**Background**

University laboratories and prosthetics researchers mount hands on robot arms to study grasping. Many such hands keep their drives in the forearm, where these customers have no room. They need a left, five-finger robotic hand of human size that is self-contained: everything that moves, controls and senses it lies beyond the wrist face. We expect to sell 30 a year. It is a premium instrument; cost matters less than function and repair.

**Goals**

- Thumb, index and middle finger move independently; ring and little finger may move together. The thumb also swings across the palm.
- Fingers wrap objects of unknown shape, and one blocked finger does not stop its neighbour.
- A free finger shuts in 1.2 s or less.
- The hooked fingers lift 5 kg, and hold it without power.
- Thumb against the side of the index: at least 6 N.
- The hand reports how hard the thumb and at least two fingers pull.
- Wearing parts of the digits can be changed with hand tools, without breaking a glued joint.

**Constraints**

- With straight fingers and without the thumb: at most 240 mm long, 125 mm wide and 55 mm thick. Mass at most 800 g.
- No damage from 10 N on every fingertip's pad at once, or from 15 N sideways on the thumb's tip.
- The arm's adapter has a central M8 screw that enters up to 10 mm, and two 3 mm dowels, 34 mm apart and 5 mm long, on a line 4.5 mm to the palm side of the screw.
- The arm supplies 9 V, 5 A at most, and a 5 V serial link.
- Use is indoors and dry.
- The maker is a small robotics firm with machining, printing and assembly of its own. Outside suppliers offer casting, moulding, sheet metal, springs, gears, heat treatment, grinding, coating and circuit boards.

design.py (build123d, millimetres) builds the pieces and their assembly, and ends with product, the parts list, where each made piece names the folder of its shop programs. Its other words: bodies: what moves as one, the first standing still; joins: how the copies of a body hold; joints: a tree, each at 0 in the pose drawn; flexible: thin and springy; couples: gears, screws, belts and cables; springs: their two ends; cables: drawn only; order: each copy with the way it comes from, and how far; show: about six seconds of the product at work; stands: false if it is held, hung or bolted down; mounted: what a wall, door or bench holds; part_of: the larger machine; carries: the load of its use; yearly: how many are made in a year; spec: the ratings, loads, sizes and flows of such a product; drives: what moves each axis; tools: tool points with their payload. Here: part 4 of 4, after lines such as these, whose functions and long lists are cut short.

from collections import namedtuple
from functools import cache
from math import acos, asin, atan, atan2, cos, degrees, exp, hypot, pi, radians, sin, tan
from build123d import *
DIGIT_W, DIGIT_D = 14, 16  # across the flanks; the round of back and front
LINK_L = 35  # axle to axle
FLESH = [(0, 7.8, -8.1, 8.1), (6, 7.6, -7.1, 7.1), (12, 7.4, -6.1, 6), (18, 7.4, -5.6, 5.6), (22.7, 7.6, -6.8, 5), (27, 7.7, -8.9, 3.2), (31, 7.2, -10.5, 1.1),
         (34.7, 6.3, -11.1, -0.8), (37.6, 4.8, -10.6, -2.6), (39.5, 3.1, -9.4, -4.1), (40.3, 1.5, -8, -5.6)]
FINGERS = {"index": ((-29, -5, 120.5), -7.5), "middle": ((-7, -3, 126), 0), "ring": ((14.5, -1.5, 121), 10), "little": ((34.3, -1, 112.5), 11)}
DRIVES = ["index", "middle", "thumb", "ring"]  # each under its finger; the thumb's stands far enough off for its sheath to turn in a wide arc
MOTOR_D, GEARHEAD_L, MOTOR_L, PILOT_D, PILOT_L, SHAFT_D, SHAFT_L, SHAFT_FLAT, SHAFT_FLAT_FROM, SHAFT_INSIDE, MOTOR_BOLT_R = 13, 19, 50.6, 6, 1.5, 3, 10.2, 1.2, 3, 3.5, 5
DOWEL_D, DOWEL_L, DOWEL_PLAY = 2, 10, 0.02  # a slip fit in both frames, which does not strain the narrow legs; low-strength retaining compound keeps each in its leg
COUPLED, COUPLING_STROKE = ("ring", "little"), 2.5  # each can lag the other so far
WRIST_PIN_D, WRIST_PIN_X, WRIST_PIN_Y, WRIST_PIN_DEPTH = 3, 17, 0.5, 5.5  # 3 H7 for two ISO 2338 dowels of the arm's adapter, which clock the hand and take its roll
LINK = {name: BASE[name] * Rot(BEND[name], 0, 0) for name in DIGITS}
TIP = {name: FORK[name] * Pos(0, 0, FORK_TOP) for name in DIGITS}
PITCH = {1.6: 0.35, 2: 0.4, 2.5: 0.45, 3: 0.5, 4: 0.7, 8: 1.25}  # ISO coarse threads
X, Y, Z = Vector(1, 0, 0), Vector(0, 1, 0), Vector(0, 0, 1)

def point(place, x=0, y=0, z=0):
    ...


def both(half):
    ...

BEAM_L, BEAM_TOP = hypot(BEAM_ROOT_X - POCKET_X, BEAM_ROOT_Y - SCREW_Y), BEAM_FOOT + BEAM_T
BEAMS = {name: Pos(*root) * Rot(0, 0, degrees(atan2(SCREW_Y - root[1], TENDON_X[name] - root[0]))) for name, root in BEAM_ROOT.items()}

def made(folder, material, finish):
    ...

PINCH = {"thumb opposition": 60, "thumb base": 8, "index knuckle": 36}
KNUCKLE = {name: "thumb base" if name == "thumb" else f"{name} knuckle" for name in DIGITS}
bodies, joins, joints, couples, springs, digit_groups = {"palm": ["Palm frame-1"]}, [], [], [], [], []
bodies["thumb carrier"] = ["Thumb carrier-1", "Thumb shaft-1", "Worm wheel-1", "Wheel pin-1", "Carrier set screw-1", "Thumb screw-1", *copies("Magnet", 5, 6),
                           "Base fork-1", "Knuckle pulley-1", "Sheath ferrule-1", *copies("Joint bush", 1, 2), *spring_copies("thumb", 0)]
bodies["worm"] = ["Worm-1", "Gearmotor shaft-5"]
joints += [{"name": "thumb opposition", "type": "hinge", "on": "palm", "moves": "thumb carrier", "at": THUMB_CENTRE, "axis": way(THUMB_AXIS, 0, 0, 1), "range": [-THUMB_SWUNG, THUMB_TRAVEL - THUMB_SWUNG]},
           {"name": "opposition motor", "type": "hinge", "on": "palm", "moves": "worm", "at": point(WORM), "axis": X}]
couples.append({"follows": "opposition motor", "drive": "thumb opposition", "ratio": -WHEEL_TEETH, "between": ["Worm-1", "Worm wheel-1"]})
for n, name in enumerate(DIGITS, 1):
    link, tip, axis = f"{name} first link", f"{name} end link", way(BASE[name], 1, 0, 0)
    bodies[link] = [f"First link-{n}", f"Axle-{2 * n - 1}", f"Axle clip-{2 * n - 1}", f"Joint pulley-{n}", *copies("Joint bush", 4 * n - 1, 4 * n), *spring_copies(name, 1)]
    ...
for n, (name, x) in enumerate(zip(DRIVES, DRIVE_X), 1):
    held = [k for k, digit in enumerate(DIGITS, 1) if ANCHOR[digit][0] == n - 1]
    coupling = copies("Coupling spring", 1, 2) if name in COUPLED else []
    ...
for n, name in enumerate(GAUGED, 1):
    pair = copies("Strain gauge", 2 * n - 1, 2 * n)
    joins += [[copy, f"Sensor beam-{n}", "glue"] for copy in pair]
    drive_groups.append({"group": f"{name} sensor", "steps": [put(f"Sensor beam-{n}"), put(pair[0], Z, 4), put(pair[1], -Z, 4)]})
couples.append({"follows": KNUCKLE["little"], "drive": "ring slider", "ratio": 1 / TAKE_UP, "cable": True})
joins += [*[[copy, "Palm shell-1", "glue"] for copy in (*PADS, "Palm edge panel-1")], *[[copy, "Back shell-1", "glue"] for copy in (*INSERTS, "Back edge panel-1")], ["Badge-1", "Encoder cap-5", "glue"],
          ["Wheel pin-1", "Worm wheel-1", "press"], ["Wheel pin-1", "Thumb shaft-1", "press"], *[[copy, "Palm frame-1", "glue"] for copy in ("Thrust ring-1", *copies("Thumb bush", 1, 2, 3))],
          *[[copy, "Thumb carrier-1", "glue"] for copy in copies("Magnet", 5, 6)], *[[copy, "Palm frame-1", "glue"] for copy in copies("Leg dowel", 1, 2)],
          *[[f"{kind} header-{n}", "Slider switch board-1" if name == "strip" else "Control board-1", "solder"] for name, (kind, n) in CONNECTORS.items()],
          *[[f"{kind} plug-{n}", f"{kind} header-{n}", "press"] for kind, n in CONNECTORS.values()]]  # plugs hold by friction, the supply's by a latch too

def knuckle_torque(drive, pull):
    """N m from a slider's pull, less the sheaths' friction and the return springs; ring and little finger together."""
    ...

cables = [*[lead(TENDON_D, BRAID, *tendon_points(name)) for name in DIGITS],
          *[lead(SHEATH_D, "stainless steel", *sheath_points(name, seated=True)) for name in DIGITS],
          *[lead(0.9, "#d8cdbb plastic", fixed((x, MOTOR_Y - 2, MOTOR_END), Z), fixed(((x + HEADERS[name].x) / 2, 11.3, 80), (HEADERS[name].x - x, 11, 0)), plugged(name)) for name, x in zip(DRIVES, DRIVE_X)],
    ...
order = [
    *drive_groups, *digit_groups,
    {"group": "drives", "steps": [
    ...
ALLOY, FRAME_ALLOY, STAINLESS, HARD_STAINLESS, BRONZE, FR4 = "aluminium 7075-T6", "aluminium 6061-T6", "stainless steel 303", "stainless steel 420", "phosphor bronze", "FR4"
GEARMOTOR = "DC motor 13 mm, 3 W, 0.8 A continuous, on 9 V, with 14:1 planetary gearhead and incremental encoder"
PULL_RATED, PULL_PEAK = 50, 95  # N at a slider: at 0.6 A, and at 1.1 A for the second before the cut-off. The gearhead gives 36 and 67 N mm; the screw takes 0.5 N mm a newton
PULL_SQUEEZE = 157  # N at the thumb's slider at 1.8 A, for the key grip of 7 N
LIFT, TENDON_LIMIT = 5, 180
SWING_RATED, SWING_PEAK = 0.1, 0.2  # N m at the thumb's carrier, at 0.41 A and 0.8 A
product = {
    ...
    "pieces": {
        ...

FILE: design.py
        "Control board": made("control_board", FR4, "green"), "Slider switch board": made("slider_switch_board", FR4, "green"), "Thumb switch board": made("thumb_switch_board", FR4, "green"),
        "Gearmotor": {"bought": GEARMOTOR, "material": "steel", "finish": "nickel", "grams": 37,
                      "threads": [{"male": False, "d": 1.6, "pitch": PITCH[1.6], "from": [x, 0, 0], "to": [x, 0, -4.2]} for x in both(MOTOR_BOLT_R)]},
        "Gearmotor shaft": {"bought": GEARMOTOR, "material": "steel", "finish": "steel", "grams": 1},
        "Encoder cap": {"bought": GEARMOTOR, "material": "PA6", "finish": "#33343a plastic"},
        **{f"Thrust bearing {part}": {"bought": "thrust ball bearing F4-10M 4x10x4", "material": "steel", "finish": "steel"} for part in ("housing washer", "balls and shaft washer")},
        **{f"{size} {ring} ring": {"bought": f"flanged ball bearing {size} {sizes}", "material": "steel", "finish": "steel"}
           for size, sizes in (("MF74", "4x7x2.5"), ("F683", "3x7x3")) for ring in ("outer", "inner")},
        "Magnet": {"bought": "MAGNET 2x1"},
        "Strain gauge": {"bought": "semiconductor strain gauge 1 kOhm on a carrier, of a pair matched to 1%", "material": "polyimide", "finish": "#b8761e plastic", "grams": 0.01},
        "Wrist socket": {"bought": "six-pin keyed circular socket 8 mm, wired, with a moulded side exit, 9 V 5 A", "material": "brass", "finish": "nickel", "grams": 2},
        **{f"{kind} {part}": {"bought": f"{series} {part}", "material": "PA6", "finish": "#e6dfcc plastic", "grams": 0.2} for part in ("header", "plug")
           for kind, series in (("Six-way", "JST SH 6-way"), ("Seven-way", "JST SH 7-way"), ("Ten-way", "JST SH 10-way"), ("Four-way", "JST SH 4-way"), ("Supply", "Molex Pico-Lock 1.5 6-way 3.5 A"))},
        "Axle clip": {"bought": "DIN6799 1.5", "finish": "blackened steel"}, "Leg dowel": {"bought": f"ISO2338 {DOWEL_D}x{DOWEL_L}"},
        "Wheel pin": {"bought": "spring pin ISO 8752 1.5x8", "material": "spring steel", "finish": "blackened steel"},
        "Keeper screw": {"bought": "ISO4026 M1.6x5"}, "Switch board screw": {"bought": "ISO7045 M1.6x3"}, "Board screw": {"bought": "ISO7045 M2x5"}, "Seat screw": {"bought": "ISO7380 M2.5x8"},
        "Cover screw": {"bought": "ISO7045 M2x6", "finish": "blackened steel"}, "Long cover screw": {"bought": "ISO7045 M2x8", "finish": "blackened steel"},
        "Motor screw": {"bought": "ISO4762 M1.6x6"}, "Tip screw": {"bought": "ISO4762 M1.6x6"}, "Beam screw": {"bought": "ISO4762 M2x8"}, "Leg screw": {"bought": "ISO7045 M2x10"}, "Wrist screw": {"bought": "ISO4762 M2.5x16"},
        "Thumb screw": {"bought": "ISO4762 M2.5x20"}, "Worm cap screw": {"bought": "ISO4762 M1.6x6"}, "Hub set screw": {"bought": "ISO4026 M2x2"}, "Carrier set screw": {"bought": "ISO4026 M3x6"},
        "Socket set screw": {"bought": "ISO4026 M2x3"}, "Lead screw nut": {"bought": "ISO4035 M2"}, "Adjuster nut": {"bought": "ISO4035 M2.5"}},
    "bodies": bodies, "joins": joins, "joints": joints, "couples": couples, "springs": springs, "cables": cables, "order": order,
    "drives": [*[{"joint": KNUCKLE[name], "by": [f"Gearmotor-{n}", f"Gearmotor shaft-{n}"], "rated": knuckle_torque(name, PULL_RATED),
                  "peak": knuckle_torque(name, PULL_SQUEEZE if name == "thumb" else PULL_PEAK), "speed": 90}
                 for n, name in enumerate(DRIVES, 1)],
               {"joint": "thumb opposition", "by": ["Gearmotor-5", "Gearmotor shaft-5"], "rated": SWING_RATED, "peak": SWING_PEAK, "speed": 90}],
    # The reach is that of the middle fingertip. The 5 kg hang in the four hooked fingers, a third on each drive: over the motors' rating, but the screws hold them without current
    "tools": [{"on": "Tip flesh-3", "at": point(TIP["middle"], 0, FLESH[-1][3], FLESH[-1][0]), "payload_kg": 0},
              *[{"on": f"First link-{n}", "at": point(LINK[name], 0, -DIGIT_D / 2, LINK_L / 2), "payload_kg": round(LIFT / (6 if name in COUPLED else 3), 2)} for n, name in enumerate(FINGERS, 2)]],
    "carries": [{"on": ["Palm frame-1"], "newtons": 50, "way": Z}],
    "stands": False, "mounted": ["Wrist plate-1"], "part_of": "robot arm",
    "show": [{"move": {"thumb opposition": PINCH["thumb opposition"]}, "seconds": 0.8},
             {"move": {**PINCH, "middle knuckle": PINCH["index knuckle"], "ring knuckle": 62}, "seconds": 1},
             {"move": {"thumb base": -15, "index knuckle": 0, "middle knuckle": 0}, "seconds": 0.7},
             {"move": {"thumb opposition": -5}, "seconds": 0.8},
             {"move": {"index knuckle": 62, "middle knuckle": 62}, "seconds": 0.8},
             {"move": {"thumb base": 28}, "seconds": 0.7},
             {"move": {"thumb opposition": 0, "thumb base": 0}, "seconds": 0.5},
             {"move": {"index knuckle": 0, "middle knuckle": 0, "ring knuckle": 0}, "seconds": 0.9}],
    "spec": {"grams": 640, "volts": 9, "mates": [["Wrist plate-1", "M8"], ["Wrist plate-1", f"holes {2 * WRIST_PIN_X}"]],
             "loads": [{"on": "Sensor beam-2", "newtons": TENDON_LIMIT, "way": -Z, "at": point(BEAMS["index"], BEAM_L, 0, BEAM_TOP)}]},
}
